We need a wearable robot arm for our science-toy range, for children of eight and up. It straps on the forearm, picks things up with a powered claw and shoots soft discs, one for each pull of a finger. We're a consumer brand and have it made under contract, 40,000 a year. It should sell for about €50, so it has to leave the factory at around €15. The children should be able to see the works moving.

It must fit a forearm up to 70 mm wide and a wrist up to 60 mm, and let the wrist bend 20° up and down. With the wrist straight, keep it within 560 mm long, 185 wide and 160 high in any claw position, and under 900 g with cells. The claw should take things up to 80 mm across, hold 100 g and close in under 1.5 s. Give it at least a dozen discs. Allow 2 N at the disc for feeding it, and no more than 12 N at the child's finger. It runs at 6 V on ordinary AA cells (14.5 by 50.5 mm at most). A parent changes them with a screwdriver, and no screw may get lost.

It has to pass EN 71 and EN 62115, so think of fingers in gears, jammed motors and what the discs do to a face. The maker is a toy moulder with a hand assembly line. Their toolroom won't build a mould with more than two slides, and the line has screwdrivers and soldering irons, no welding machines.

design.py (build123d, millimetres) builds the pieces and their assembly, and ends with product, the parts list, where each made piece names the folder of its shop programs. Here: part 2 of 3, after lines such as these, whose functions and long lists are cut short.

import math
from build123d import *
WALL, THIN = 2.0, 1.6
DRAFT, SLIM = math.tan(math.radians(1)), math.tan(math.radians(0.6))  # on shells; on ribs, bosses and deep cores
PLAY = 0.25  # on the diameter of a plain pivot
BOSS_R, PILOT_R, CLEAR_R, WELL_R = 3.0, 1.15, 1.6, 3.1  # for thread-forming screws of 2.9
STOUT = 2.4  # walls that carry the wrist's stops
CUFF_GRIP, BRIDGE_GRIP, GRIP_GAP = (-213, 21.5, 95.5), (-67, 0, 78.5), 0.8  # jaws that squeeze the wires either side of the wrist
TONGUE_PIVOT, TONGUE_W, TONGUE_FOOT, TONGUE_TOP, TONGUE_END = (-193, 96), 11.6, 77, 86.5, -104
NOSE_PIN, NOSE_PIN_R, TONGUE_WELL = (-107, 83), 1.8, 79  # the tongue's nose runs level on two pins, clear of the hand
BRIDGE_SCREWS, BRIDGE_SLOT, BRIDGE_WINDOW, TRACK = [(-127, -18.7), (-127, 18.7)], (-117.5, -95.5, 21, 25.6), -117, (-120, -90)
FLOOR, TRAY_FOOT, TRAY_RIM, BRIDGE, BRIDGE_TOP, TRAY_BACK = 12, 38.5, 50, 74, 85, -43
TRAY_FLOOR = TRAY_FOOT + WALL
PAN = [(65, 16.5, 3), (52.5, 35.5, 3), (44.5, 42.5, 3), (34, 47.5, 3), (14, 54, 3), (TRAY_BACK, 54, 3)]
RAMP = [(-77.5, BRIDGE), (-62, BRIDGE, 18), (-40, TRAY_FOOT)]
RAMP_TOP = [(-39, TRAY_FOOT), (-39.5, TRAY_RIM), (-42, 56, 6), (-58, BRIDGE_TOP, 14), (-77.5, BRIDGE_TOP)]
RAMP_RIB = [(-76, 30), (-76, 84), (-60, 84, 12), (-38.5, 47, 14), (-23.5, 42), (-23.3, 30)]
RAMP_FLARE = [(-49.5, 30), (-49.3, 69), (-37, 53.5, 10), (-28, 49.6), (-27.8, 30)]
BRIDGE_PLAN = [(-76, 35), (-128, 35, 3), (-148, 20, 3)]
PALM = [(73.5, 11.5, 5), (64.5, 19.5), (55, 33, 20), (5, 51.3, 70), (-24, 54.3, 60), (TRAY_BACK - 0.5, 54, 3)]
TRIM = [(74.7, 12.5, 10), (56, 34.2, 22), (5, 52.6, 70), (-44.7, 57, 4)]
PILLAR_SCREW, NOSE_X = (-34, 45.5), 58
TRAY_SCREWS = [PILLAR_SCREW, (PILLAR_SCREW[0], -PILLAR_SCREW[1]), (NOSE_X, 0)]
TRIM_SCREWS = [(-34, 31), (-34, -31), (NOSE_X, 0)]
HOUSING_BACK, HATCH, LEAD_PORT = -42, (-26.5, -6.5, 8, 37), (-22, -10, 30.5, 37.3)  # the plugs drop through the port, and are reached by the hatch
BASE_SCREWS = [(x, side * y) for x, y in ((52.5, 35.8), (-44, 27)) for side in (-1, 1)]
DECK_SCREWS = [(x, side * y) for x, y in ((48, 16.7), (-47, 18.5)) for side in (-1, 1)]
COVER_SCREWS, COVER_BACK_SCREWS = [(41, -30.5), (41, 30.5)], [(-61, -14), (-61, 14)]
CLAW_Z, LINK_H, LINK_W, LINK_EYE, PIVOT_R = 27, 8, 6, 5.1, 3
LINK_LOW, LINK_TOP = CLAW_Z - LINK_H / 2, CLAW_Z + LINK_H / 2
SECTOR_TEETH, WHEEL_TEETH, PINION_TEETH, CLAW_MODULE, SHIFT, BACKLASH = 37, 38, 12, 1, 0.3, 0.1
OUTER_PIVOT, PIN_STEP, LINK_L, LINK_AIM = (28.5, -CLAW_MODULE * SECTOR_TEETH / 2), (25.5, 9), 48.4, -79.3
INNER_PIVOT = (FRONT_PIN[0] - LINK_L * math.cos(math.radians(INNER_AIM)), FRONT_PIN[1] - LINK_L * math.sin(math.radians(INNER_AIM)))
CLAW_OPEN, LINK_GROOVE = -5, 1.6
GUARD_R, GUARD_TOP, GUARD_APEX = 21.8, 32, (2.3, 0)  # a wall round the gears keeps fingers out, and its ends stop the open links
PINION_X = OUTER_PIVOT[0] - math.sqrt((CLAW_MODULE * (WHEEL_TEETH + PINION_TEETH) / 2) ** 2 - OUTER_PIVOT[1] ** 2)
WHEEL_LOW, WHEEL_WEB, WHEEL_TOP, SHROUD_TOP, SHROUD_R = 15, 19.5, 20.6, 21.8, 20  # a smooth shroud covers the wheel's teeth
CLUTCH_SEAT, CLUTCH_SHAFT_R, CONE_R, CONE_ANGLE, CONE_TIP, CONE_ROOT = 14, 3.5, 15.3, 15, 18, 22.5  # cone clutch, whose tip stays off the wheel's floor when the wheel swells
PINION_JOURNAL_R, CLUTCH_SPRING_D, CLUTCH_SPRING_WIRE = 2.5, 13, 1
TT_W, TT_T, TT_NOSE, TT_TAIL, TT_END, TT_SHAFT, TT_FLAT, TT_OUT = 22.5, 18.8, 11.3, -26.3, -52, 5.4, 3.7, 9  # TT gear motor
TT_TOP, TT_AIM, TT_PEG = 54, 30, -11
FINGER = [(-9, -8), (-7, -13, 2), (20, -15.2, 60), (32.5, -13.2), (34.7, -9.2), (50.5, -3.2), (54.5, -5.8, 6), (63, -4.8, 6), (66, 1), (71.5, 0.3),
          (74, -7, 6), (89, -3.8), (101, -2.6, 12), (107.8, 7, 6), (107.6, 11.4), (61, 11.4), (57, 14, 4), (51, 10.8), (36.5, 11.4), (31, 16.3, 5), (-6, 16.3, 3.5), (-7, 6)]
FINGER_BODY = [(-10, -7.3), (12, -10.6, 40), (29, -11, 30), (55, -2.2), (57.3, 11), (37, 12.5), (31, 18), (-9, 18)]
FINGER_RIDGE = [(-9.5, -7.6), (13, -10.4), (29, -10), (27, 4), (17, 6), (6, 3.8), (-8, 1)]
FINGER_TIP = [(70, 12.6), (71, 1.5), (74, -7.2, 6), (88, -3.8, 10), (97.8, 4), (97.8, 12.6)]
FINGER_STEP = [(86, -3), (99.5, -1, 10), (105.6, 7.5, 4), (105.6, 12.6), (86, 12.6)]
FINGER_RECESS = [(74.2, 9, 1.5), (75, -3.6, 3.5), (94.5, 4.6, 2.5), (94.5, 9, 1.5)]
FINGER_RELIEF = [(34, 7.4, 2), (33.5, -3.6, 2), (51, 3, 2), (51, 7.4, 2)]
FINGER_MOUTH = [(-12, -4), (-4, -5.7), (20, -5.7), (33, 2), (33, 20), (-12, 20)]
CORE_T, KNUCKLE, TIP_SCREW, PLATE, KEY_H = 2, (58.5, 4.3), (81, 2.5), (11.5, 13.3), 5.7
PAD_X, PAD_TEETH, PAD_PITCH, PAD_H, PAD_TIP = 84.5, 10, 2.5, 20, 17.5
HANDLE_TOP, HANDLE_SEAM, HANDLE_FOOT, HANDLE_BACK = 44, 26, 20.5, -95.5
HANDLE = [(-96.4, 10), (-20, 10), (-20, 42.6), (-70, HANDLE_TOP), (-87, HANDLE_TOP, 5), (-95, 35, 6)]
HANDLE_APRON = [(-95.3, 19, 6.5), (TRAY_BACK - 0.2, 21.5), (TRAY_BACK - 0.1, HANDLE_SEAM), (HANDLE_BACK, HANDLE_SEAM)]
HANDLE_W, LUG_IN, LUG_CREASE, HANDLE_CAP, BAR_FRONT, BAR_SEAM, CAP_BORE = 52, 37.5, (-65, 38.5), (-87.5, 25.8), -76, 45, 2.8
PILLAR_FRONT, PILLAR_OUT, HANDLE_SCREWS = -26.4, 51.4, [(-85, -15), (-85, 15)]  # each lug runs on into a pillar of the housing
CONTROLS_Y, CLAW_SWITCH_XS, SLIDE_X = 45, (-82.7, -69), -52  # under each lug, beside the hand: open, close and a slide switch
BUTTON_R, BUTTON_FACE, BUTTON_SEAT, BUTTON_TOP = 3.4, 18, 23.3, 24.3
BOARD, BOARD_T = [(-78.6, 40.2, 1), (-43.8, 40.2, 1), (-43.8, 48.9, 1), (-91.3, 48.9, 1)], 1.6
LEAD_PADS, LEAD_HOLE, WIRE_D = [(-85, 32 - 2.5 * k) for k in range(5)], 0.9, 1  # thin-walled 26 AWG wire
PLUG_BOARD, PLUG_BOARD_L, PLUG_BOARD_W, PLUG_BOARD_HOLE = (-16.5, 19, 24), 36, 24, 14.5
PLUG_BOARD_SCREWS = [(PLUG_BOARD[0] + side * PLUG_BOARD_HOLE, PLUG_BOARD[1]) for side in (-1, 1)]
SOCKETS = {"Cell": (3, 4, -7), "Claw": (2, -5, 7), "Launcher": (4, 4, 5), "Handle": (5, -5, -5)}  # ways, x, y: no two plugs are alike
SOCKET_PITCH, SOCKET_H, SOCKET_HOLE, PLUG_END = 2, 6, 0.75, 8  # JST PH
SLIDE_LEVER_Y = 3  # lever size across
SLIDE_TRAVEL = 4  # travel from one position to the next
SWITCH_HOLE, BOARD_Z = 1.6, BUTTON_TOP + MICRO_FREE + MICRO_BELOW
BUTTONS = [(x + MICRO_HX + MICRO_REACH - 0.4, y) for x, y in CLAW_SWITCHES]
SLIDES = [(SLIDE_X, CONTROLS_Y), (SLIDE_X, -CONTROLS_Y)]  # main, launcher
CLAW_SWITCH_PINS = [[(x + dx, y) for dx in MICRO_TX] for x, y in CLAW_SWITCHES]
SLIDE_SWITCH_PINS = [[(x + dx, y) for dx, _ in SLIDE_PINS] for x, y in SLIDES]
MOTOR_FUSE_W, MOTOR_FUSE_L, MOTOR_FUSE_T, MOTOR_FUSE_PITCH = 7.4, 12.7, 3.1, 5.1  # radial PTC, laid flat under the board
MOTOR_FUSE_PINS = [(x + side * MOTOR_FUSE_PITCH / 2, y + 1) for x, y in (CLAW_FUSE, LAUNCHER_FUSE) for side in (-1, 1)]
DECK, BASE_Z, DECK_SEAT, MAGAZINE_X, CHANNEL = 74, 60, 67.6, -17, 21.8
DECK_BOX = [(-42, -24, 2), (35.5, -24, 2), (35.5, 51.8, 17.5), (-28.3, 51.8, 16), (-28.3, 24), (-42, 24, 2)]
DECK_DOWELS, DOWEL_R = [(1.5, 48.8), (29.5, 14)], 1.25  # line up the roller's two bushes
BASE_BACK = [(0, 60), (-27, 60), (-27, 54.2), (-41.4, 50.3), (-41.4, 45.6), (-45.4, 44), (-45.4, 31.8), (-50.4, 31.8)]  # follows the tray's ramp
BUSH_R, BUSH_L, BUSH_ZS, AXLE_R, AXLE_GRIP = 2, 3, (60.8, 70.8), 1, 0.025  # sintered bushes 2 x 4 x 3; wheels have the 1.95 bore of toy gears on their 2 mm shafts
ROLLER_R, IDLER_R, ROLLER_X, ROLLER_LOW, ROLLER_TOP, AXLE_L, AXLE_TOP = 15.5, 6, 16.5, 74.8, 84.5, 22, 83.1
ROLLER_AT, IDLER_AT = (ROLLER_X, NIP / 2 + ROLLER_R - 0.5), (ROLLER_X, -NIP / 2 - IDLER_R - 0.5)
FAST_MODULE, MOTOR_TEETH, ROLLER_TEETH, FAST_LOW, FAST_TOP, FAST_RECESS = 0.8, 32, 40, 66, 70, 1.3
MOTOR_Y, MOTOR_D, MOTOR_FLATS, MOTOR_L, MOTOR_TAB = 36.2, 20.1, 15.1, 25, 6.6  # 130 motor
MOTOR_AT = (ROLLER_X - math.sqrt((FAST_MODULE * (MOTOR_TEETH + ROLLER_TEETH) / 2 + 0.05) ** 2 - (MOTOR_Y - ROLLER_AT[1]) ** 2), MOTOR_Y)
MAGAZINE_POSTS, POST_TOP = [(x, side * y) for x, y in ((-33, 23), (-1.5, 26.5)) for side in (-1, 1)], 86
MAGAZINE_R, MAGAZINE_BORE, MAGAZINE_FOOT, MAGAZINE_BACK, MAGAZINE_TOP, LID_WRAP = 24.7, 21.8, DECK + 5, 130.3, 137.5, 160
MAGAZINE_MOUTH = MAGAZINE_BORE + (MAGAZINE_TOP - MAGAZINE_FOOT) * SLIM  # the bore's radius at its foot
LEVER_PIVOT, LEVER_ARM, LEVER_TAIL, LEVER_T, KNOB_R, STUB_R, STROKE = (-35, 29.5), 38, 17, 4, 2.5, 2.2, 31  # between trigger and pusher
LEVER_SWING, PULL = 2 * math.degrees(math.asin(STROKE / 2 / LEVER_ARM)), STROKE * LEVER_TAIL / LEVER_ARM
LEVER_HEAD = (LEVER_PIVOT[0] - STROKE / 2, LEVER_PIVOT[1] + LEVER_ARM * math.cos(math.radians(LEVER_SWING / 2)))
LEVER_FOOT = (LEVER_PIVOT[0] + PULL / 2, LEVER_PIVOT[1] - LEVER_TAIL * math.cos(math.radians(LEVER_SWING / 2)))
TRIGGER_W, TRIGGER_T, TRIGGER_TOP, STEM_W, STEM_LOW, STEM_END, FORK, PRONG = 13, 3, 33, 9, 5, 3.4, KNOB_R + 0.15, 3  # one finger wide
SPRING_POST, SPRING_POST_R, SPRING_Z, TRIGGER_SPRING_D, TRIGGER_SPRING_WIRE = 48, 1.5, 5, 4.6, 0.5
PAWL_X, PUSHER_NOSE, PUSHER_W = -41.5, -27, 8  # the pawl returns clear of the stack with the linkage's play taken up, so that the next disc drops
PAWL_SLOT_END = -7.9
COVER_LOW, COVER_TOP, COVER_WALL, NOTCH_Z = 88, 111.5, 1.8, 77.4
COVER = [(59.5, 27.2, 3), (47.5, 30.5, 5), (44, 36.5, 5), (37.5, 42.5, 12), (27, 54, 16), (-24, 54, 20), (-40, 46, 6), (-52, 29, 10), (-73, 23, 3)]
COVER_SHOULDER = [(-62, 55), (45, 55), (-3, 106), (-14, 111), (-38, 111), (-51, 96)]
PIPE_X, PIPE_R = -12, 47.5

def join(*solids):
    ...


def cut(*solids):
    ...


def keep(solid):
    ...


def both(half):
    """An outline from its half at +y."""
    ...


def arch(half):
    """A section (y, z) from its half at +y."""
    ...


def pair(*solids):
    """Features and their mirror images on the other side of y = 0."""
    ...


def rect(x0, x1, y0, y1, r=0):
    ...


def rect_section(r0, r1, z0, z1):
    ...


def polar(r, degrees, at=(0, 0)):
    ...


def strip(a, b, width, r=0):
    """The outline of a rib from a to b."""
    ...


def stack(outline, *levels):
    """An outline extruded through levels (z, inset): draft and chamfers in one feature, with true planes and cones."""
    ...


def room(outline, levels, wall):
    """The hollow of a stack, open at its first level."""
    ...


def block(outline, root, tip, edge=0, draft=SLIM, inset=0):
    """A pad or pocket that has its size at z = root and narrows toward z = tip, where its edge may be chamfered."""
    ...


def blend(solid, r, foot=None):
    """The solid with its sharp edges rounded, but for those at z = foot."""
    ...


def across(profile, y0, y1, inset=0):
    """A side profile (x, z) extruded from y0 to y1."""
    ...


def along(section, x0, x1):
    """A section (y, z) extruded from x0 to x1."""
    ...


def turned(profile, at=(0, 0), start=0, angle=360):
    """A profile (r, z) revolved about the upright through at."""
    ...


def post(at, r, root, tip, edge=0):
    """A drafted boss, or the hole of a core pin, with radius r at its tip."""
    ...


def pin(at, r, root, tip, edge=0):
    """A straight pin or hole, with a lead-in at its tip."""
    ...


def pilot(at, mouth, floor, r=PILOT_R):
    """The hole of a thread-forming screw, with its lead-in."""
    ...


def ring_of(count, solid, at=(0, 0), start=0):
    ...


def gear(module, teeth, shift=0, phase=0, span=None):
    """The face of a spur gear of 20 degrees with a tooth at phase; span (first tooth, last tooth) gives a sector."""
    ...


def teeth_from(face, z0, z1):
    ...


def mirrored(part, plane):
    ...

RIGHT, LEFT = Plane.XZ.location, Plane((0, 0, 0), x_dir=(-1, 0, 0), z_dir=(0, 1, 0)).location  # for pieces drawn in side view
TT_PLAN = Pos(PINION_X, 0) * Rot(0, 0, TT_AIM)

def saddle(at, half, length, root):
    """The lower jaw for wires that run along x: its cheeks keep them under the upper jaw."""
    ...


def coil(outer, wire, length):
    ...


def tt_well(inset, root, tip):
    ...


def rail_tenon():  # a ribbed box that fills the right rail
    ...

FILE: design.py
def make_tray():
    seat, pivots = TT_TOP - TT_T, [(x, side * y) for x, y in (OUTER_PIVOT, INNER_PIVOT) for side in (-1, 1)]
    pan = [(TRAY_RIM, 0), (TRAY_FOOT + 0.8, 0.2), (TRAY_FOOT, 1)]
    above = [(-160, BRIDGE), *RAMP[1:], (-20, TRAY_FOOT), (-20, 100), (-160, 100)]
    bosses = [*((at, BASE_Z) for at in BASE_SCREWS), *((at, DECK_SEAT) for at in DECK_SCREWS), *((at, COVER_LOW - COVER_WALL) for at in COVER_BACK_SCREWS)]
    arms = block(rect(-77.4, -30, -48.5, 48.5), TRAY_FOOT, 90)
    with BuildPart() as tray:
        join(stack(both(PAN), *pan))
        cut(block(both(PAN), TRAY_RIM + 1, TRAY_FLOOR, draft=DRAFT, inset=WALL - 0.2))
        join(across([*RAMP, *RAMP_TOP], -50, 50) & arms)
        cut(across(above, -50, 50, WALL) & block(rect(-75.1, -30, -46.2, 46.2), 90, TRAY_FLOOR))
        # bridge, with a window behind the tongue's nose, and a track for its pins
        join(block(both(BRIDGE_PLAN), BRIDGE, BRIDGE_TOP - 0.5), *pair(rail_tenon()))
        cut(block(both([(-70, 35), *BRIDGE_PLAN[1:]]), 90, BRIDGE + WALL, inset=STOUT) - arms,
            across([(-152, 79), (-128, BRIDGE_TOP - 0.4), (-128, 90), (-152, 90)], -40, 40), block(rect(-155, BRIDGE_WINDOW, -TONGUE_W - 0.7, TONGUE_W + 0.7, 0.6), 90, 70),
            along(arch([(7, BRIDGE_GRIP[2] - 1, 3), (13, 88)]), -80, -74), *pair(block(rect(*BRIDGE_SLOT, 2.1), 78, 72)))
        bx, by = BRIDGE_SCREWS[1]
        join(*pair(post((bx, by), BOSS_R, BRIDGE + 1, BRIDGE_TOP), block(rect(bx - 0.75, bx + 0.75, by, by + 5), BRIDGE + 1, 80), block(rect(bx - 5, bx + 5, by - 0.75, by + 0.75), BRIDGE + 1, 80),
                   block(rect(*TRACK, TONGUE_W + 0.7, TONGUE_W + 2.5), BRIDGE + 1, NOSE_PIN[1] - NOSE_PIN_R - 0.1)), saddle(BRIDGE_GRIP, 1.5, 3, BRIDGE + 0.5))
        # the ramp's inner ribs, and its outer walls, which flare into the rim
        body = across([(-160, BRIDGE), *RAMP[1:], (80, TRAY_FOOT), (80, 100), (-160, 100)], -60, 60, 0.9)
        join(*pair(across(RAMP_RIB, 30, 38) & block(rect(-80, -20, 32.5, 35.5), TRAY_FOOT, 90) & body,
                   across(RAMP_FLARE, 40, 56) & block(strip((-50, 46.2), (-27, 52.5), 3), TRAY_FOOT, 90) & body,
                   block([(TRAY_BACK + 1, 48), (-28, 52), (-28, 53), (TRAY_BACK + 2, 53), (TRAY_BACK + 1, 52)], TRAY_FOOT + 1, TRAY_RIM)))
        # ribs, bosses with their gussets, and the gear motor's well
        inside = block(both(PAN), TRAY_RIM, TRAY_FOOT + 1, inset=1)
        join(*(rib & inside for rib in (block(rect(11.4, 12.8, -56, 56), TRAY_FOOT + 1, TRAY_RIM - 0.5), *pair(block(rect(12, 66, 25.3, 26.7), TRAY_FOOT + 1, TRAY_RIM - 1.5)))))
        join(tt_well(-1.8, TRAY_FLOOR - 1, seat - 1.8), tt_well(-1.8, TRAY_FLOOR - 1, TRAY_FLOOR + 2.4))
        join(*(post(at, BOSS_R, TRAY_FOOT, top) & body for at, top in bosses),
             *(block(strip(polar(5.5, aim, at), polar(5.5, aim + 180, at), 1.3), TRAY_FOOT + 1, DECK_SEAT - 8) for at in DECK_SCREWS[:2] for aim in (0, 90)))
        join(*(post(at, PIVOT_R + 1.9, TRAY_FOOT + 1, LINK_TOP + 0.2) for at in pivots))
        cut(tt_well(-0.2, 58, seat), pin((PINION_X, 0), 4.9, 30, 40), *(pilot(at, top, top - 10) for at, top in bosses), *(pilot(at, BRIDGE_TOP, BRIDGE + 1.5) for at in BRIDGE_SCREWS),
            *(post(at, 1.2, TRAY_FOOT - 1, top - 11.5) for at, top in bosses if top - 11.5 > TRAY_FOOT + 4 and at[0] > -45),
            *(turned([(0, LINK_TOP), (PIVOT_R + 0.8, LINK_TOP), (PIVOT_R + 0.13, LINK_TOP + 0.8), (PIVOT_R + 0.06, TRAY_FOOT), (0, TRAY_FOOT)], at) for at in pivots),
            *(pin(at, CLEAR_R, 30, 45) for at in TRAY_SCREWS))
        # ways for the lever, the pusher and the plugs, and keepers of the lever's stubs
        tx, tz = LEVER_PIVOT
        cut(block(rect(LEVER_HEAD[0] - 5.2, -48, -PUSHER_W / 2 - 0.7, PUSHER_W / 2 + 0.7), 80, 45), block(rect(-52, -25.3, -LEVER_T / 2 - 0.6, LEVER_T / 2 + 0.6), 60, 36), block(rect(*LEAD_PORT, 1), 42, 36))
        join(*pair(block(rect(tx - 2.1, tx + 2.1, LEVER_T / 2 + 0.65, LEVER_T / 2 + 2.9), TRAY_FOOT + 1, tz + STUB_R + 0.08)))
    return tray.part


def gear_guard():  # a high wall behind the links, and a low one round the front of the wheel under them
    aim, start = LINK_AIM + CLAW_OPEN, polar(GUARD_R, 180, OUTER_PIVOT)
    wall = lambda top, first, angle: turned([(GUARD_R + side * (1.1 - (z - FLOOR + 1) * SLIM), z) for side, z in ((-1, FLOOR - 1), (1, FLOOR - 1), (1, top), (-1, top))], OUTER_PIVOT, first, angle)
    link = block(strip(OUTER_PIVOT, polar(LINK_L, aim, OUTER_PIVOT), LINK_W), LINK_LOW - 0.4, GUARD_TOP + 1, draft=-SLIM, inset=(CLAW_Z - LINK_LOW + 0.4) * SLIM)
    meet = math.degrees(math.asin(-OUTER_PIVOT[1] / GUARD_R))
    return (wall(GUARD_TOP, 180, 180 + aim) - link) + [wall(LINK_LOW - 0.4, aim, meet - aim), post(start, 1.2, FLOOR - 1, GUARD_TOP), block(strip(start, GUARD_APEX, 2.2), FLOOR - 1, GUARD_TOP),
                                                       block(strip((-2, -38.7), polar(GUARD_R, 214, OUTER_PIVOT), 1.9), FLOOR - 1, GUARD_TOP)]


def make_claw_housing():
    under, (tx, tz), slot = FLOOR - WALL, LEVER_PIVOT, LEVER_T / 2 + 0.3
    posts = [INNER_PIVOT, (INNER_PIVOT[0], -INNER_PIVOT[1]), (OUTER_PIVOT[0], -OUTER_PIVOT[1])]
    with BuildPart() as housing:
        join(block(both(PALM), FLOOR, under))
        join(*pair(block(rect(TRAY_BACK, -24.5, LUG_IN - 2.3, 53.3, 1.5), FLOOR - 1, TRAY_FOOT), block(rect(-26, -1, 37.7, 40.1), FLOOR - 1, TRAY_FOOT),
                   block(rect(HOUSING_BACK, HOUSING_BACK + 2.2, slot, LUG_IN - 1), FLOOR - 1, TRAY_FOOT)))
        # each pillar takes a lug of the handle through its back, and carries the lug's end on a ledge
        pocket = lambda front, foot: block([(TRAY_BACK + 1.9, LUG_IN - 0.35), (HOUSING_BACK + 3.3, LUG_IN - 0.35), (HOUSING_BACK + 3.3, 34.5), (front, 34.5), (front, PILLAR_OUT), (TRAY_BACK + 1.9, PILLAR_OUT)], TRAY_FOOT + 0.1, foot)
        cut(*pair(pocket(PILLAR_FRONT, HANDLE_SEAM), pocket(PILLAR_FRONT - 1.5, FLOOR), block(rect(-45, -40, LUG_IN - 0.35, PILLAR_OUT), TRAY_FOOT + 0.1, HANDLE_FOOT)),
            tt_well(-2.2, 40, TT_TOP - TT_T - 2.1))
        join(*pair(post(PILLAR_SCREW, BOSS_R, FLOOR - 1, TRAY_FOOT)), post((NOSE_X, 0), BOSS_R, FLOOR - 1, TRAY_FOOT), *pair(gear_guard()), post(GUARD_APEX, 1.2, FLOOR - 1, GUARD_TOP),
             post((OUTER_PIVOT[0] + math.sqrt(GUARD_R**2 - OUTER_PIVOT[1] ** 2), 0), 1.15, FLOOR - 1, LINK_LOW - 0.4),
             *(post(at, BOSS_R, FLOOR - 1, FLOOR + 8) for at in TRIM_SCREWS[:2]), *(post(at, BOSS_R, FLOOR - 1, PLUG_BOARD[2]) for at in PLUG_BOARD_SCREWS))
        # nose boss with its hump and its rib
        join(block(both([(72.4, 10.8, 4), (64.2, 18, 2), (55, 15, 2)]), FLOOR - 0.5, FLOOR + 1.2, 1))
        join(turned([(0, FLOOR - 1), (6.6, FLOOR - 1), (6.6, FLOOR + 0.5), (4.6, FLOOR + 3), (4.4, LINK_LOW - 2), (3.4, LINK_LOW - 0.8), (0, LINK_LOW - 0.8)], (NOSE_X + 5.5, 0)),
             across([(NOSE_X + 2, FLOOR), (NOSE_X + 7, FLOOR), (NOSE_X + 7, LINK_LOW - 1), (NOSE_X + 2, TRAY_FOOT - 1)], -2, 2) & block(rect(55, 70, -0.85, 0.85), FLOOR, TRAY_FOOT))
        # posts of the links, bearings of the clutch and the pinion, lugs of the lever, the trigger's guide and its spring's post
        join(*(post(at, 4.6, FLOOR - 1, LINK_LOW - 0.1) for at in posts), *(post(at, PIVOT_R - (TRAY_FOOT - 1 - CLAW_Z) * SLIM, LINK_LOW - 1, TRAY_FOOT - 1, 0.5) for at in posts),
             *(block(strip(polar(12, aim, posts[2]), polar(12, aim + 180, posts[2]), 1.8), FLOOR - 1, LINK_LOW - 3) for aim in (0, 90)),
             post(OUTER_PIVOT, 6.4, under + 1, 7.5), post((PINION_X, 0), 4.3, under + 1, 8), post((PINION_X, 0), 4.3, under + 1, CLUTCH_SEAT - 0.1),
             *pair(block(rect(tx - 5.6, tx + 5.6, slot, slot + 2.8), FLOOR - 1, tz + 3.5), block(rect(HOUSING_BACK + 1, 0, STEM_W / 2 + 0.15, STEM_W / 2 + 1.65), under + 1, STEM_LOW + 0.5)),
             post((SPRING_POST, 0), SPRING_POST_R - 0.03, under + 1, 2.6, 0.3))
        cut(block(rect(-46, LEVER_FOOT[0] + FORK + PRONG, -slot, slot), FLOOR, under - 0.1, draft=0), block(rect(*HATCH, 2), FLOOR, under),
            across([(tx - STUB_R - 0.2, 36), (tx - STUB_R - 0.08, tz - STUB_R - 0.08, STUB_R), (tx + STUB_R + 0.08, tz - STUB_R - 0.08, STUB_R), (tx + STUB_R + 0.2, 36)], -7, 7),
            *(post(at, 2.5, under - 1, LINK_LOW - 2.2) for at in posts), *(post(at, 1.2, TRAY_FOOT, LINK_LOW - 0.6) for at in posts),
            post(OUTER_PIVOT, 4.58, FLOOR + 1, 7), post((PINION_X, 0), PINION_JOURNAL_R + PLAY / 2, CLUTCH_SEAT, 7.5), post((NOSE_X + 5.9, 0), 2, under - 1, LINK_LOW - 2.6),
            *pair(pilot(PILLAR_SCREW, TRAY_FOOT, 26), post(PILLAR_SCREW, 1.3, under - 1, 24.5)), pilot((NOSE_X, 0), TRAY_FOOT, 26), pilot((NOSE_X, 0), under, 24.5),
            *(pilot(at, under, FLOOR + 6.6) for at in TRIM_SCREWS[:2]), *(pilot(at, PLUG_BOARD[2], FLOOR + 0.5) for at in PLUG_BOARD_SCREWS))
    return housing.part


def make_bottom_trim():
    top = FLOOR - WALL
    levels = [(top, 0), (8, 0.04), (0, 3.4)]
    with BuildPart() as trim:
        join(blend(stack(both(TRIM), *levels), 2, foot=top))
        cut(room(both(TRIM), levels, 2.2) - pair(block(strip((-35, 55.5), (-9, 53.1), 6.8, 2), -1, 8.6)), *pair(block(strip((-33, 55.3), (-11, 53.3), 3.4, 1.6), -1, 7)))
        cut(*pair(block(strip((62, 18), (70, 25), 1.2), top + 1, 1, draft=0) - stack(both(TRIM), *((z, inset + 0.7) for z, inset in levels))))  # seams beside the nose
        # screw wells, and rails and a gate for the trigger's stem
        join(*(post(at, WELL_R + 1.4, 1, top) for at in TRIM_SCREWS), *pair(block(rect(-41.5, 0, STEM_W / 2 - 1.7, STEM_W / 2 - 0.3), 1, STEM_LOW - 0.1)))
        cut(*(post(at, WELL_R, -1, top - WALL) for at in TRIM_SCREWS), *(pin(at, CLEAR_R, 0, 12) for at in TRIM_SCREWS),
            block(rect(-50, -38, -STEM_W / 2 - 0.35, STEM_W / 2 + 0.35), top + 1, STEM_LOW - 0.1))
    return trim.part


def finger_gap(wall, root, tip, bar):
    """What lies ahead of the bar and between the lugs, grown by wall."""
    return block(rect(-86, -10, -LUG_IN - wall, LUG_IN + wall), root, tip, draft=-SLIM, inset=abs(root - HANDLE_SEAM) * SLIM) - across(bar, -60, 60, wall)


def handle_body(wall):
    """The handle above its seam; with wall, the room in it."""
    foot, (cx, cz) = HANDLE_SEAM - bool(wall), LUG_CREASE
    crease = along(arch([(HANDLE_W + 12 - 1.15 * wall, cz - 21), (HANDLE_W - 8 - 1.15 * wall, cz + 14)]), -120, -10).rotate(Axis((cx, 0, cz), (0, 1, 0)), -5.5)
    body = across(HANDLE, -60, 60, wall) & block(rect(-100, TRAY_BACK - 0.1, -HANDLE_W, HANDLE_W), foot, 46, inset=wall) & crease
    ends = block(rect(TRAY_BACK - 6, PILLAR_FRONT - 0.3, 0.25 - PILLAR_OUT, PILLAR_OUT - 0.25), foot, TRAY_FOOT - wall, inset=wall)
    bar = [(-104, 10), (BAR_FRONT + 0.25, 10), (BAR_FRONT - 0.3, HANDLE_TOP + 0.1, 6), (-104, HANDLE_TOP + 0.1)]
    return (body if wall else blend(body, 1.2, foot=foot)) + ends - finger_gap(wall, HANDLE_SEAM - 2, 47, bar)


def cap_holes():
    return pair(RIGHT * pin(HANDLE_CAP, CAP_BORE, HANDLE_W + 1, HANDLE_W - WALL - 0.3))


def make_handle():
    top, skin = BOARD_Z + BOARD_T, handle_body(1)
    with BuildPart() as handle:
        join(handle_body(0))
        cut(handle_body(WALL))
        join(*pair(across(HANDLE_APRON, 48, 54) & block(rect(-100, -40, HANDLE_W - WALL, HANDLE_W), HANDLE_SEAM, 18)))
        cut(*cap_holes(), *pair(block(rect(-100, BAR_FRONT - 6, BAR_SEAM - 0.5, BAR_SEAM + 0.5), 46, HANDLE_TOP - 0.4, draft=0.05)))
        # screw bosses, ribs that back the board over its switches, and holes round the housing's posts
        ribs = [block(rect(x - 0.7, x + 0.7, LUG_IN, HANDLE_W), HANDLE_TOP, top) for x in (CLAW_SWITCH_XS[0] + 2.5, CLAW_SWITCH_XS[1] - 2.5, SLIDE_X - 8.3)]
        join(*(solid & skin for solid in (*(post(at, BOSS_R, HANDLE_TOP, top) for at in HANDLE_SCREWS), *pair(*ribs))))
        cut(*(pilot(at, top, HANDLE_TOP - 1.5) for at in HANDLE_SCREWS), *pair(pin(PILLAR_SCREW, BOSS_R + 0.15, 30, 40)))
    return handle.part


def make_handle_floor():  # clamps the board, and guides the buttons
    inside, half = HANDLE_FOOT + WALL, HANDLE_W - WALL - 0.15
    side = [(HANDLE_BACK + 0.2, HANDLE_FOOT, 5), (-20, HANDLE_FOOT), (-20, 32), (HANDLE_BACK - 0.2, 32)]
    bar = [(-104, HANDLE_FOOT - 0.1), (BAR_FRONT - 0.2, HANDLE_FOOT - 0.1, 5), (BAR_FRONT + 0.2, 32), (-104, 32)]
    with BuildPart() as floor:
        join(across(side, -60, 60) & block(rect(-100, TRAY_BACK + 1.7, -half, half), HANDLE_SEAM, 19))
        cut(finger_gap(0, HANDLE_SEAM + 1, 18, bar), across(side, -60, 60, WALL) - finger_gap(WALL, 34, 18, bar))
        join(*(post(at, WELL_R + 1.3, inside - 0.5, BOARD_Z) for at in HANDLE_SCREWS), *(pin(at, BUTTON_R + 1.1, inside - 0.5, BUTTON_SEAT) for at in BUTTONS),
             block(strip(*HANDLE_SCREWS, 1.4), inside - 0.5, BOARD_Z - MOTOR_FUSE_T - 2), *pair(block(rect(-45.2, -43.6, CONTROLS_Y - 2, half - 1), inside - 0.5, BOARD_Z)))
        cut(*(post(at, WELL_R, 19, BOARD_Z - 1.8) for at in HANDLE_SCREWS), *(pin(at, CLEAR_R, 25, 40) for at in HANDLE_SCREWS), *(pin(at, BUTTON_R + 0.15, 19, 25) for at in BUTTONS),
            *(block(rect(x - SLIDE_TRAVEL - 0.5, x + SLIDE_TRAVEL + 0.5, y - SLIDE_LEVER_Y / 2 - 0.4, y + SLIDE_LEVER_Y / 2 + 0.4, 0.4), 19, 23) for x, y in SLIDES))
    return floor.part


def make_handle_cap():  # a soft plug, whose barb opens behind the wall
    shank, barb = CAP_BORE - 0.02, CAP_BORE + 0.33
    with BuildPart() as cap:
        join(turned([(0, 0), (shank - 1.5, 0), (shank - 1.4, -3.6), (shank - 0.3, -3.6), (barb, -2.5), (barb, -2.1), (shank, -2.02), (shank, 0), (6.2, 0), (6.2, 0.9), (5.4, 1.7), (3, 2), (0, 2.1)]))
    return cap.part


def make_button():
    flange = BUTTON_R + 0.8
    with BuildPart() as button:
        join(turned([(0, BUTTON_FACE), (BUTTON_R - 0.7, BUTTON_FACE), (BUTTON_R - 0.03, BUTTON_FACE + 0.7), (BUTTON_R + 0.02, BUTTON_SEAT), (flange, BUTTON_SEAT), (flange, BUTTON_TOP), (0, BUTTON_TOP)]))
        cut(turned([(1.05, BUTTON_FACE + THIN), (2.15, BUTTON_FACE + THIN), (2.2, BUTTON_TOP), (1, BUTTON_TOP)]))
    return button.part


def make_board():
    with BuildPart() as board:
        join(block(both(BOARD), 0, BOARD_T, draft=0))
        with Locations(*(at for pins in CLAW_SWITCH_PINS + SLIDE_SWITCH_PINS for at in pins)):
            Hole(SWITCH_HOLE / 2)
        with Locations(*LEAD_PADS, *MOTOR_FUSE_PINS):
            Hole(LEAD_HOLE / 2)
        with Locations(*HANDLE_SCREWS):
            Hole(CLEAR_R)
    return board.part


def socket_pins(ways, x=0, y=0):
    return [(x, y + (k - (ways - 1) / 2) * SOCKET_PITCH) for k in range(ways)]


def make_plug_board():
    with BuildPart() as board:
        with BuildSketch():
            Rectangle(PLUG_BOARD_L, PLUG_BOARD_W)
            with Locations(*(at for socket in SOCKETS.values() for at in socket_pins(*socket))):
                Circle(SOCKET_HOLE / 2, mode=Mode.SUBTRACT)
            with Locations((-PLUG_BOARD_HOLE, 0), (PLUG_BOARD_HOLE, 0)):
                Circle(CLEAR_R, mode=Mode.SUBTRACT)
        extrude(amount=BOARD_T)
    return board.part


# ---- Claw
def cone(z):
    """The clutch's radius at z. Under its spring's 22 N it slips at 0.28 N m, and it holds as much wherever it stops."""
    return CONE_R - (SHROUD_TOP - z) * math.tan(math.radians(CONE_ANGLE))


def link_arm(eye, hub):
    bar = rect(0, LINK_L, -LINK_W / 2, LINK_W / 2)
    join(stack(bar, (LINK_LOW, 0.05), (CLAW_Z, 0), (LINK_TOP, 0.05)),
         *(turned([(0, LINK_LOW), (r - 0.05, LINK_LOW), (r, CLAW_Z), (r - 0.05, LINK_TOP), (0, LINK_TOP)], (x, 0)) for x, r in ((0, eye), (LINK_L, LINK_EYE))))
    cut(*(block(rect(hub + 1, LINK_L - LINK_EYE - 1, -LINK_GROOVE / 2, LINK_GROOVE / 2, 0.6), face, CLAW_Z + way) for face, way in ((LINK_TOP, 1), (LINK_LOW, -1))), link_bore(LINK_L))


def link_bore(x):
    r = PIVOT_R + PLAY / 2
    return turned([(0, LINK_LOW), (r + 0.4, LINK_LOW), (r + 0.04, LINK_LOW + 0.4), (r, CLAW_Z), (r + 0.04, LINK_TOP - 0.4), (r + 0.4, LINK_TOP), (0, LINK_TOP)], (x, 0))


def link_sector(side):
    """The two outer links mesh on the centre line."""
    step = 360 / SECTOR_TEETH
    mesh, span = side * (90 - LINK_AIM), (-10, 2) if side > 0 else (-3, 9)
    join(teeth_from(gear(CLAW_MODULE, SECTOR_TEETH, phase=mesh + (side < 0) * step / 2, span=span), LINK_LOW, CLAW_Z + 2))
    cut(turned(rect_section(LINK_EYE + 0.5, 15.4, LINK_LOW + THIN, LINK_TOP), start=mesh + (span[0] + 0.9 + (side < 0) / 2) * step, angle=(span[1] - span[0] - 1.4) * step))


def make_inner_link():
    with BuildPart() as link:
        link_arm(LINK_EYE, LINK_EYE)
        cut(link_bore(0))
    return link.part


def make_left_outer_link():
    with BuildPart() as link:
        link_arm(LINK_EYE, LINK_EYE)
        link_sector(-1)
        cut(link_bore(0))
    return link.part


def make_right_outer_link():
    with BuildPart() as link:
        link_arm(LINK_EYE - 0.6, CONE_R + 0.5)
        link_sector(1)
        # clutch cone, shaft and upper journal
        root, tip, top = cone(CONE_ROOT), cone(CONE_TIP), LINK_LOW + 1.3
        join(turned([(0, CONE_ROOT), (tip - 1.4, CONE_ROOT), (tip - 1.3, CONE_TIP), (tip, CONE_TIP), (root, CONE_ROOT), (root, top), (0, top)]),
             block(rect(0, root + 0.4, -LINK_W / 2 - 0.06, LINK_W / 2 + 0.06), LINK_LOW, CLAW_Z), post((0, 0), LINK_EYE - 0.58, LINK_LOW, CLAW_Z),
             post((0, 0), CLUTCH_SHAFT_R - 0.08, CONE_ROOT + 0.5, CLUTCH_SEAT, 0.3), post((0, 0), PIVOT_R - 0.05, LINK_TOP - 0.5, TRAY_FOOT - 0.6, 0.4))
        cut(pilot((0, 0), CLUTCH_SEAT, 23), post((0, 0), 1.3, TRAY_FOOT, 24.5), block(rect(3.7, CONE_R, -1.1, 1.1, 0.8), LINK_TOP, top + 0.3))
    return link.part


def make_clutch_wheel():
    floor, hub = WHEEL_LOW + THIN, WHEEL_WEB + 1.5
    with BuildPart() as wheel:
        join(teeth_from(gear(CLAW_MODULE, WHEEL_TEETH, -SHIFT), WHEEL_LOW, WHEEL_TOP), pin((0, 0), SHROUD_R, WHEEL_TOP, SHROUD_TOP, 0.4))
        cut(turned([(0, hub), (8.9, hub), (9, floor), (cone(floor), floor), (CONE_R, SHROUD_TOP), (0, SHROUD_TOP)]),
            turned([(0, WHEEL_LOW), (7.3, WHEEL_LOW), (7.2, WHEEL_WEB), (5.2, WHEEL_WEB), (5.1, floor), (0, floor)]), post((0, 0), CLUTCH_SHAFT_R + PLAY / 2, WHEEL_LOW, hub + 0.1))
    return wheel.part


def make_clutch_cap():  # seats the spring and is the link's lower journal
    with BuildPart() as cap:
        join(turned([(CLEAR_R, CLUTCH_SEAT), (7.5, CLUTCH_SEAT), (7.5, FLOOR + 0.1), (4.5, FLOOR + 0.1), (4.45, 8), (4.1, 7.6), (WELL_R + 0.05, 7.6), (WELL_R, FLOOR), (CLEAR_R, FLOOR)]))
    return cap.part


def make_clutch_spring():
    return coil(CLUTCH_SPRING_D, CLUTCH_SPRING_WIRE, WHEEL_WEB - CLUTCH_SEAT)


def make_claw_pinion():
    top, floor = TT_TOP - TT_T - 1.2, TT_TOP - TT_T - TT_OUT - 0.2
    with BuildPart() as pinion:
        join(teeth_from(gear(CLAW_MODULE, PINION_TEETH, SHIFT), CLUTCH_SEAT, WHEEL_TOP - 0.8), post((0, 0), 4.1, WHEEL_TOP - 1, top, 0.3), post((0, 0), PINION_JOURNAL_R - 0.03, CLUTCH_SEAT + 0.5, 8.5, 0.4))
        cut(pin((0, 0), TT_SHAFT / 2 + 0.05, top + 1, floor) & block(rect(-TT_FLAT / 2 - 0.03, TT_FLAT / 2 + 0.03, -4, 4), top + 1, floor, draft=0),  # TT shaft, 5.4 with flats 3.7
            post((0, 0), 1.2, 8, floor - 1.6))
    return pinion.part

def finger_shell(lower):
    seam, gap, roof = CORE_T / 2, LINK_H / 2 + PLAY, 6.6
    pins = [((0, 0), 14.3), (PIN_STEP, 13)]
    slope = across([(-15, 0), (32, 0), (32, 6), (15, 11.4), (-15, 11.4)], -20, 20)
    with BuildPart() as shell:
        join(stack(FINGER, (seam, -0.3), (2.6, -0.3), (4.4, 1.3)), blend(stack(FINGER_BODY, (seam, 0), (6, 0.3), (8.2, 2)), 1.6, foot=seam), blend(stack(FINGER_RIDGE, (6, 0.4), (12, 1.8)) & slope, 1.2, foot=6),
             turned([(0, seam), (9, seam), (8.9, 3), (6.3, 6.3), (0, 6.3)], KNUCKLE), block(rect(62, 73, 2.6, 12.6), seam, 7.5, 0.8),
             blend(stack(FINGER_TIP, (seam, 0), (6.4, 0.4), (9, 1.9)), 1.2, foot=seam), blend(block(FINGER_STEP, seam, 6.1), 1.2, foot=seam), turned([(0, 5), (3.4, 5), (3.3, 7), (2.2, 8.2), (0, 8.4)], (98.6, 7.4)),
             blend(block(FINGER_RELIEF, 7.5, 9.6), 0.9, foot=7.5))
        keep(block(FINGER, seam, 16, draft=DRAFT))
        join(*(blend(post(at, 6.4, gap, top), 1.6, foot=gap) for at, top in pins))
        inside = block(FINGER, 0, 16, inset=THIN)
        hollows = [block(FINGER_BODY, 0, roof, 0.8, inset=1.9), stack(FINGER_RIDGE, (5, 2), (11, 3)) & slope.translate((0, 0, -THIN)), block(FINGER_TIP, 0, KEY_H + 0.1, inset=1.9),
                   block(FINGER_STEP, 0, 4.4, inset=THIN), block(rect(52, 74, 4.4, 9.6), 0, 4.7), block(rect(55.6, 62, -1.6, 5, 1.5), 0, 4)]
        rings = [post(at, 6.3, 16, gap) for at, _ in pins]
        cut(*((h & inside) - rings for h in hollows), block(FINGER_MOUTH, 0, gap), block(FINGER_RECESS, 9.1, 7.4, 0.5), block(rect(PAD_X - 5.9, PAD_X + 5.9, 8.5, 13), 0, KEY_H + 0.1))
        if lower:  # screw wells
            join(post(TIP_SCREW, WELL_R + 1.2, 7, seam))
            cut(*(post(at, WELL_R, top + 1, gap + WALL) for at, top in pins), post(TIP_SCREW, WELL_R, 10, 4), *(pin(at, CLEAR_R, 0, 8) for at in ((0, 0), PIN_STEP, TIP_SCREW)))
        else:  # posts for the links and screws
            webs = lambda at, top: [block(strip(polar(5.5, aim, at), polar(5.5, aim + 180, at), 1.5), top, gap) for aim in (0, 90)]
            cut(*(core for at, top in pins for core in (turned([(PIVOT_R + 0.04, 3), (4.7, 3), (4.6, top - THIN), (PIVOT_R + 0.14, top - THIN)], at) - webs(at, top)).solids()))
            join(*(post(at, PIVOT_R - 0.05, gap + 0.5, -gap, 0.3) for at, _ in pins), post(TIP_SCREW, BOSS_R, 7, -seam))
            cut(*(pilot(at, -gap, top - THIN) for at, top in pins), pilot(TIP_SCREW, -seam, 6.2))
        join(post((KNUCKLE[0], 7), 1.3, 5.5, 0.1))
    return shell.part


def make_right_finger_top():
    return finger_shell(False)


def make_left_finger_top():
    return mirrored(finger_shell(False), Plane.XZ)


def make_right_finger_bottom():
    return mirrored(finger_shell(True), Plane.XZ)


def make_left_finger_bottom():
    return finger_shell(True)


def pad_key(play):
    return [(PAD_X + side * (x + play), y) for side in (1, -1) for x, y in [(5.4, 9.6 - play), (5.4, PLATE[0] - 0.05 + play), (3, PLATE[0] - 0.05 + play), (3, PLATE[1] + 0.6)][::side]]


def make_finger_core():
    with BuildPart() as core:
        join(block(FINGER, -CORE_T / 2, CORE_T / 2, draft=0), block(rect(62, 103, 10, 12), -CORE_T / 2, CORE_T / 2, draft=0),
             across(rect(61.2, 104, -8.5, 8.5, 4), 10, 15) & stack(rect(61.2, 104, *PLATE), (-9, 0.1), (0, 0), (9, 0.1)))
        cut(block(FINGER_MOUTH, -2, 2, draft=0), pin(TIP_SCREW, BOSS_R + 0.12, -2, 2), pin((KNUCKLE[0], 7), 1.42, -2, 2), stack(pad_key(0.05), (-10, -0.11), (0, 0), (10, -0.11)))
    return core.part


def make_grip_pad():
    x0, valley = PAD_X - PAD_TEETH * PAD_PITCH / 2, PAD_TIP - 2.7
    teeth = [(x0 + (k + f) * PAD_PITCH, y) for k in range(PAD_TEETH) for f, y in ((0.06, valley), (0.39, PAD_TIP), (0.61, PAD_TIP), (0.94, valley))]
    with BuildPart() as pad:
        join(stack([(teeth[0][0], PLATE[1]), *teeth, (teeth[-1][0], PLATE[1])], (-PAD_H / 2, 0.1), (0, 0), (PAD_H / 2, 0.1)), stack(pad_key(0), (-KEY_H, 0.06), (0, 0), (KEY_H, 0.06)))
    return pad.part


# ---- Launcher
def motor_outline(grow, root, tip):
    flats = MOTOR_FLATS / 2 + grow
    r = MOTOR_D / 2 + grow - abs(tip - root) * SLIM
    return post(MOTOR_AT, r, root, tip) & block(rect(MOTOR_AT[0] - flats, MOTOR_AT[0] + flats, 0, 60), root, tip)


def bush_seat(mouth, floor):
    """Takes a bush 0.06 tight, with a lead-in and a shoulder; the axle passes the shoulder freely."""
    way, r = math.copysign(1, floor - mouth), BUSH_R - 0.03
    return turned([(0, mouth), (r + 0.3, mouth), (r, mouth + 0.3 * way), (r, floor), (0, floor)], ROLLER_AT), pin(ROLLER_AT, AXLE_R + 0.35, mouth, floor + 3 * way)


def make_deck():
    under, foot, guide, way = DECK - WALL, BASE_Z + WALL, MAGAZINE_FOOT - 0.2, PUSHER_W / 2 + 0.25
    magazine = (MAGAZINE_X, 0)
    case = block(DECK_BOX, DECK, foot, inset=-0.05) - block(rect(-32, 37, ROLLER_AT[1] - 2, 60), foot - 2, under)  # on the left the deck base's wall closes it
    with BuildPart() as deck:
        join(block(rect(-52, 58, -23.95, 23.95, 5), DECK, under - 1), case, *(post(at, BOSS_R + 0.3, DECK, DECK - 9.5) for at in COVER_SCREWS),
             *(block(rect(at[0] - 2.8, at[0] + 2.8, 0, at[1]), DECK, under) for at in COVER_SCREWS), post(IDLER_AT, IDLER_R - 0.1, DECK, under - 1.5),
             *(post(at, BOSS_R + 0.2, DECK, under) for at in MAGAZINE_POSTS))
        cut(block(DECK_BOX, foot - 1, under, inset=1.5))
        # guide walls, the raised corner, posts and the motor's holder
        # (the guides open toward the top wider than the magazine's mouth, so that no disc can lodge on them)
        flare = [(CHANNEL, DECK - 1), (MAGAZINE_MOUTH + 1.5, DECK - 1), (MAGAZINE_MOUTH + 1.4, guide), (MAGAZINE_MOUTH + 0.3, guide), (CHANNEL + 0.05, DECK + 1)]
        join(*pair(turned(flare, magazine, 118, 53), along(flare, -23, -4) & block(rect(-22, -5, 15, 30), DECK - 1, guide)),
             block(rect(24, 46, -CHANNEL - 1.4, -CHANNEL), DECK - 1, DECK + 8), block(rect(33, 46, CHANNEL, CHANNEL + 1.4), DECK - 1, DECK + 8),
             *pair(block(rect(45, 53, CHANNEL + 0.02, CHANNEL + 1.38), DECK - 1, DECK + 5)),
             block(rect(-51.8, -34, 3.2, 23.6, 3), DECK - 1, DECK + 2.2) - post(magazine, MAGAZINE_MOUTH + 0.4, 80, 70),
             *(post(at, BOSS_R, DECK - 1, POST_TOP) for at in MAGAZINE_POSTS), motor_outline(1.5, DECK - 1, DECK + 15),
             pin(IDLER_AT, 3.4, DECK - 1, ROLLER_LOW - 0.1), post(IDLER_AT, 1.95, DECK, ROLLER_TOP + 1, 0.3), pin(ROLLER_AT, BUSH_R + 1.9, BUSH_ZS[1], ROLLER_LOW - 0.3),
             *(post(at, 2.2, under + 0.5, foot) for at in DECK_DOWELS), *(pin(at, DOWEL_R, foot + 0.5, BASE_Z - 0.5, 0.4) for at in DECK_DOWELS))
        # screw sockets and the pusher's channel
        join(*(post(at, WELL_R + 1.3, DECK - 0.5, DECK_SEAT) for at in DECK_SCREWS), block(rect(-49, PUSHER_NOSE + STROKE + 2, -way - 1.5, way + 1.5), under + 0.5, foot))
        cut(block(rect(-56, PUSHER_NOSE + STROKE + 3, -way - 0.1, way + 0.1), foot - 0.1, under), block(rect(-56, PAWL_SLOT_END, -2.75, 2.75), 82, 70),
            *(post(at, WELL_R, 80, DECK_SEAT + WALL) for at in DECK_SCREWS), *(pin(at, CLEAR_R, 60, 72) for at in DECK_SCREWS),
            motor_outline(0.22, DECK + 15.5, DECK), pin(MOTOR_AT, 3.1, 70, 76), *bush_seat(BUSH_ZS[1], BUSH_ZS[1] + BUSH_L), post(IDLER_AT, 0.7, 90, under + 1),
            *(pilot(at, POST_TOP, DECK + 0.5) for at in MAGAZINE_POSTS), *(pilot(at, DECK, DECK - 8) for at in COVER_SCREWS))
    return deck.part


def make_deck_base():  # a clear shell that closes the hand between the tray's rim and the cover, and holds the gear motor down
    top, peg = BASE_Z + WALL, tuple((TT_PLAN * Pos(TT_PEG, 0)).position)[:2]
    plan = lambda root, tip: block(both([(80, 60), *BASE_BACK[1:]]), root, tip)
    pan, cover = both([*PAN[:-1], (-27.6, PAN[-1][1]), (-48, 48.4)]), both(COVER)
    with BuildPart() as base:
        join((block(pan, top, BASE_Z, inset=-0.4) + block(cover, top, BASE_Z, inset=-0.3)) & plan(top, BASE_Z), *(pin(at, 3.8, top, BASE_Z) for at in BASE_SCREWS[:2]))
        skirt = block(pan, BASE_Z + 0.5, TRAY_RIM + 0.1, inset=-0.1) - block(pan, TRAY_RIM - 1, BASE_Z + 1, inset=THIN)
        join((skirt & block(rect(-40.6, 80, -60, 60), BASE_Z + 1, TRAY_RIM)) - across(RAMP_FLARE, -60, 60, -0.4) - [post(at, BOSS_R + 0.3, TRAY_RIM - 1, BASE_Z) for at in BASE_SCREWS[:2]])
        wall = block(cover, top - 0.5, DECK - 0.1, inset=-0.1) - block(cover, DECK + 1, top - 1, inset=THIN - 0.2)
        join((wall & block(rect(-45.2, 80, -60, 60), top - 1, DECK)) - block(rect(50, 70, -24.4, 24.4), DECK + 1, DECK - WALL - 1.3))
        join(post(peg, 3.6, BASE_Z + 1, TT_TOP), post((PINION_X, 0), 6, BASE_Z + 1, TT_TOP), pin(ROLLER_AT, BUSH_R + 1.9, BASE_Z + 1, BUSH_ZS[0] + BUSH_L), pin(ROLLER_AT, BUSH_R + 1.9, BASE_Z + 1, BASE_Z - 0.6),
             post(MOTOR_AT, 1.6, BASE_Z + 1, FAST_LOW - 1.6))  # keeps the motor's gear on its shaft
        cut(*(pin(at, CLEAR_R, 55, 65) for at in BASE_SCREWS), *(pin(at, BOSS_R + 0.5, 55, 65) for at in DECK_SCREWS), *bush_seat(BUSH_ZS[0] + BUSH_L, BUSH_ZS[0]),
            *(pin(at, DOWEL_R + 0.03, top + 1, BASE_Z - 1) for at in DECK_DOWELS), post(peg, 2.15, TT_TOP - 1, BASE_Z), post((PINION_X, 0), 4.6, TT_TOP - 1, BASE_Z))
        # ways for the lever, the cells' plug and the launcher's plug
        cut(block(rect(-55, LEVER_HEAD[0] + STROKE + 2.2, -LEVER_T / 2 - 0.3, LEVER_T / 2 + 0.3), 63, 59), block(rect(-55, -45, 6.4, DECK_SCREWS[3][1]), 63, 59), block(rect(-36.5, -30, 28, 40, 1), 63, 59),
            block(rect(-55, DECK_SCREWS[2][0], DECK_SCREWS[2][1] - 2.8, DECK_SCREWS[2][1] + 2.8), 63, 59), block(rect(-55, DECK_SCREWS[3][0], 15, DECK_SCREWS[3][1] + 2.8), 63, 59))
    return base.part


def shaft_bore(mouth, end):
    """A press fit on a 2 mm shaft, with a lead-in."""
    r, way = AXLE_R - AXLE_GRIP, math.copysign(1, end - mouth)
    return turned([(0, mouth), (r + 0.35, mouth), (r, mouth + 0.5 * way), (r, end), (0, end)])


def make_roller():
    with BuildPart() as roller:
        join(post((0, 0), ROLLER_R - 0.05, ROLLER_LOW, ROLLER_TOP, 0.3))
        cut(*ring_of(40, stack([(ROLLER_R - 0.55, 0), (ROLLER_R + 0.5, -0.75), (ROLLER_R + 0.5, 0.75)], (ROLLER_LOW - 1, 0.06), (ROLLER_TOP + 1, -0.06))),
            turned([(2.6, ROLLER_LOW - 1), (ROLLER_R - 1.9, ROLLER_LOW - 1), (ROLLER_R - 2.05, ROLLER_TOP - THIN), (2.75, ROLLER_TOP - THIN)]),
            shaft_bore(ROLLER_LOW, AXLE_TOP), pin((0, 0), 0.7, 70, 90))
    return roller.part


def make_idler():
    with BuildPart() as idler:
        join(post((0, 0), IDLER_R - 0.05, ROLLER_LOW, ROLLER_TOP, 0.3))
        cut(*ring_of(16, stack([(IDLER_R - 0.7, 0), (IDLER_R + 0.5, -0.85), (IDLER_R + 0.5, 0.85)], (ROLLER_LOW - 1, 0.06), (ROLLER_TOP + 1, -0.06))),
            post((0, 0), 2.08, ROLLER_LOW - 1, ROLLER_TOP + 0.1))
    return idler.part


def fast_gear(teeth, hub_low, hub_top):
    rim = FAST_MODULE * (teeth / 2 - 1.25) - 1.4
    with BuildPart() as wheel:
        join(teeth_from(gear(FAST_MODULE, teeth), FAST_LOW, FAST_TOP), pin((0, 0), 2.6, FAST_LOW + 1, hub_low), pin((0, 0), 2.6, FAST_TOP - 1, hub_top))
        cut(turned(rect_section(2.6, rim, FAST_LOW - 0.1, FAST_LOW + FAST_RECESS)), turned(rect_section(2.6, rim, FAST_TOP - FAST_RECESS, FAST_TOP + 0.1)), shaft_bore(hub_top, hub_low))
    return wheel.part


def make_motor_gear():
    return fast_gear(MOTOR_TEETH, FAST_LOW - 1, FAST_TOP + 1.2)


def make_roller_gear():
    return fast_gear(ROLLER_TEETH, BUSH_ZS[0] + BUSH_L + 0.15, BUSH_ZS[1] - 0.15)  # its hub runs between the two bushes


def make_pusher():  # drawn in side view
    low, top, w, hx = BASE_Z + WALL + 0.1, DECK - WALL - 0.2, PUSHER_W / 2, LEVER_HEAD[0]
    side = [(hx - FORK - WALL, low), (hx - FORK - 0.6, low), (hx - FORK, low + 1.4), (hx - FORK, 70.2), (hx + FORK, 70.2), (hx + FORK, low + 1.4), (hx + FORK + 0.6, low),
            (PUSHER_NOSE, low), (PUSHER_NOSE, top), (hx - FORK - WALL, top)]
    with BuildPart() as pusher:
        join(stack(side, (-w, 0.05), (0, 0), (w, 0.05)), block([(-52, 71), (PAWL_X, 71), (PAWL_X, DECK + 3), (-45, DECK + 3), (-52, DECK - 0.3)], -1.9, 1.9, draft=0))
        cut(*(block(rect(hx + FORK + THIN, PUSHER_NOSE - THIN, low + THIN, top - THIN, 1), way * (w + 0.1), way) for way in (-1, 1)))
    return pusher.part


def make_feed_lever():  # drawn in side view about its pivot
    aim, t = 90 + LEVER_SWING / 2, LEVER_T / 2
    outline = lambda *widths: [polar(w, aim + side * 90, polar(r, aim)) for side in (-1, 1) for r, w in widths[::-side]]
    knob = [(0, -t), (KNOB_R - 0.03, -t), (KNOB_R, 0), (KNOB_R - 0.03, t), (0, t)]
    with BuildPart() as lever:
        join(stack(outline((1 - LEVER_TAIL, 1.4), (4 - LEVER_TAIL, 1.7), (-5, 4.2), (2, 4.6), (12, 3.8), (LEVER_ARM - 1, 1.3)), (-t, 0.03), (0, 0), (t, 0.03)),
             *(turned(knob, polar(r, aim)) for r in (LEVER_ARM, -LEVER_TAIL)), *(pin((0, 0), STUB_R, 0, way * (t + 3), 0.3) for way in (-1, 1)))
        cut(*(post((0, 0), 0.9, way * 6, way * 0.8) for way in (-1, 1)),
            *(block(outline(*widths), way * (t + 0.1), way * 0.9) for way in (-1, 1) for widths in (((4, 2.6), (24, 0.8)), ((-10, 0.8), (-4, 2.4)))))
    return lever.part


def make_trigger():  # a blade for the middle finger, on a stem that slides under the housing; pulled home it lies on the bar; drawn in side view
    back, top, fx, t = BAR_FRONT + PULL, FLOOR - WALL - 0.15, LEVER_FOOT[0], LEVER_T / 2
    front = back + TRIGGER_T
    blade = [(back, TRIGGER_TOP, 1.4), (back, STEM_LOW, 3), (-50, STEM_LOW), (-50, top), (front, top, 5), (front, 26, 14), (front + 1, TRIGGER_TOP, 1.4)]
    drafted = lambda outline, w: stack(outline, (-w / 2, w / 2 * SLIM), (0, 0), (w / 2, w / 2 * SLIM))
    with BuildPart() as trigger:
        join(drafted(blade, TRIGGER_W), drafted(rect(-52, STEM_END - 1, STEM_LOW, top), STEM_W), drafted(rect(STEM_END - 2.4, STEM_END, 2.6, top - 1, 0.4), 2.4),
             *(drafted(rect(fx + side * FORK, fx + side * (FORK + PRONG), top - 1, LEVER_FOOT[1] + 1.5, 0.4), 2 * t) for side in (-1, 1)))
        cut(*(block(rect(back + 2, STEM_END - 4, STEM_LOW + 1.4, top - 1.4, 0.8), way * (TRIGGER_W / 2 + 0.1), way * 0.8) for way in (-1, 1)))
    return trigger.part


def make_trigger_spring():  # hooked on the stem's peg and the housing's post
    return coil(TRIGGER_SPRING_D, TRIGGER_SPRING_WIRE, SPRING_POST - SPRING_POST_R - STEM_END)


def cover_pipe(half, high, start, angle, foot=COVER_LOW - 1):
    hump = [(PIPE_R + half * math.cos(math.radians(a)), COVER_LOW + high - half + half * math.sin(math.radians(a))) for a in (8, 90, 172)]
    ends = [(hump[2][0] - 0.3, foot), (hump[0][0] + 0.3, foot)]
    place = lambda p: (*polar(p[0], start, (PIPE_X, 0)), p[1])
    wire = Wire([Edge.make_three_point_arc(*map(place, hump)), *Wire.make_polygon([place(p) for p in (hump[2], *ends, hump[0])], close=False).edges()])
    return Solid.revolve(Face(wire), angle, Axis((PIPE_X, 0, 0), (0, 0, 1)))


def make_top_cover():
    wall, lean, magazine = COVER_WALL, 1 / 30, (MAGAZINE_X, 0)
    skirt = lambda top, inset=0: block(both(COVER), DECK - bool(inset), top, draft=lean, inset=inset and inset - lean)
    wings = [(-55, 7.5), (-48, 2.6), (-25, 0), (25, 0), (48, 2.6), (55, 7.5)]
    shoulders = lambda inset: (Plane.XZ * stack(COVER_SHOULDER, *((y, d + inset) for y, d in wings))) & skirt(115, inset)
    notch = rect(36.3, 54, 27.4, 48, 4)
    with BuildPart() as cover:
        join(blend(skirt(COVER_LOW), 2, foot=DECK), blend(shoulders(0), 1.6, foot=DECK),
             blend(turned([(0, COVER_LOW - 1), (37, COVER_LOW - 1), (35, 104), (26.6, COVER_TOP), (0, COVER_TOP)], magazine), 2.5, foot=COVER_LOW - 1),
             blend(block(rect(14, 47.5, -10, 10, 4), COVER_LOW - 1, 104, draft=0.04) & across([(10, 80), (50, 80), (50, 92.5), (45.5, 97), (10, 103.4)], -12, 12), 1.6, foot=COVER_LOW - 1),
             *pair(cover_pipe(6, 8, 40, 30), cover_pipe(4, 6, 9, 32), cover_pipe(5.5, 7.5, 13.5, 4)))
        hollow = [skirt(COVER_LOW - wall, wall), shoulders(wall), turned([(0, COVER_LOW - 3), (35.4, COVER_LOW - 3), (33.3, 103.1), (25.9, COVER_TOP - wall), (0, COVER_TOP - wall)], magazine),
                  block(rect(14, 22.5, -7.5, 7.5), COVER_LOW - 3, 99), block(rect(20, 44, -7.5, 7.5), COVER_LOW - 3, 89.2),
                  *pair(cover_pipe(4.2, 6.2, 41.8, 28, COVER_LOW - 3), cover_pipe(2.2, 4.2, 12.5, 31, COVER_LOW - 3))]
        walls = pair(block(notch, COVER_LOW + 1, DECK - 2, inset=-wall))
        cut(*(h - walls for h in hollow), *pair(block(notch, COVER_LOW + 1, NOTCH_Z, draft=0.03)), block(rect(24.5, 43.5, -5.8, 5.8, 1), 104, 91, draft=0.03),
            post(magazine, MAGAZINE_R + 0.1, 106, 115))
        join(turned([(0, 90.5), (4.2, 90.5), (3.8, 92), (2.2, 93.2), (0, 93.5)], (36, 0)))
        # muzzle, and the step over the tray's ramp
        cut(along(arch([(25.3, 70), (24.3, COVER_LOW - 2.6, 2)]), 48, 65), across([(59.6, DECK), (54.5, COVER_LOW + 1), (65, COVER_LOW + 1), (65, DECK)], -30, 30),
            across([(-80, 70), (-57, 70), (-66, BRIDGE + WALL + 0.2), (-80, BRIDGE + WALL + 0.3)], -40, 40))
        join(block(rect(MOTOR_AT[0] - 6.6, MOTOR_AT[0] - 3.8, MOTOR_Y - 3, MOTOR_Y + 3), 108.6, DECK + MOTOR_L), post(IDLER_AT, 3.2, COVER_LOW, ROLLER_TOP + 0.3))  # hold the motor and the idler down
        cut(*(pin(at, CLEAR_R, 70, NOTCH_Z + 1) for at in COVER_SCREWS), *(pin(at, CLEAR_R, 84, 90) for at in COVER_BACK_SCREWS), post(IDLER_AT, 2.1, ROLLER_TOP, ROLLER_TOP + 1.7),
            along(arch([(7, 70), (6, BRIDGE_TOP + 0.1, 0.8)]), -76, -69))
        gx, _, gz = BRIDGE_GRIP
        join(block(rect(gx - 1.2, gx + 1.2, -1.35, 1.35), COVER_LOW - 1, gz + GRIP_GAP / 2))  # squeezes the cells' wires on the tray's saddle
    return cover.part


def make_magazine():
    z, seat = MAGAZINE_TOP, MAGAZINE_BORE + 1.15
    outside = [(MAGAZINE_R - 0.08, MAGAZINE_FOOT), (MAGAZINE_R, POST_TOP), (MAGAZINE_R - 0.5, z - 3), (seat, z - 3), (seat, z)]
    ears = [(x - MAGAZINE_X, y) for x, y in MAGAZINE_POSTS]
    with BuildPart() as magazine:
        join(turned([(0, MAGAZINE_FOOT), *outside, (0, z)]), *(block(strip((x * 0.8, y * 0.8), (x * 1.09, y * 1.09), 5.4, 2.2), POST_TOP, POST_TOP + WALL) for x, y in ears))
        cut(post((0, 0), MAGAZINE_BORE, MAGAZINE_FOOT - 1, z + 0.1), *(pin(at, CLEAR_R - 0.1, 80, 90) for at in ears))
        cut(block(both([polar(20, LID_WRAP / 2), polar(40, LID_WRAP / 2), (-40, 40)]), z + 1, MAGAZINE_BACK))  # the discs are slid in from behind, under the lid
    return magazine.part


def make_magazine_lid():
    seat, r, z = MAGAZINE_BORE + 1.19, MAGAZINE_R - 0.3, MAGAZINE_TOP
    with BuildPart() as lid:
        join(turned([(0, z + 1.4), (seat - 1.6, z + 1.4), (seat - 1.2, z), (seat, z), (seat, z - 3), (r, z - 3), (r - 0.1, z + 1.8), (r - 1.3, z + 3), (0, z + 3)]))
        cut(block(both([(9, 10, 10), polar(20, LID_WRAP / 2), polar(40, LID_WRAP / 2), (-40, 40)]), z + 4, z - 4))
    return lid.part
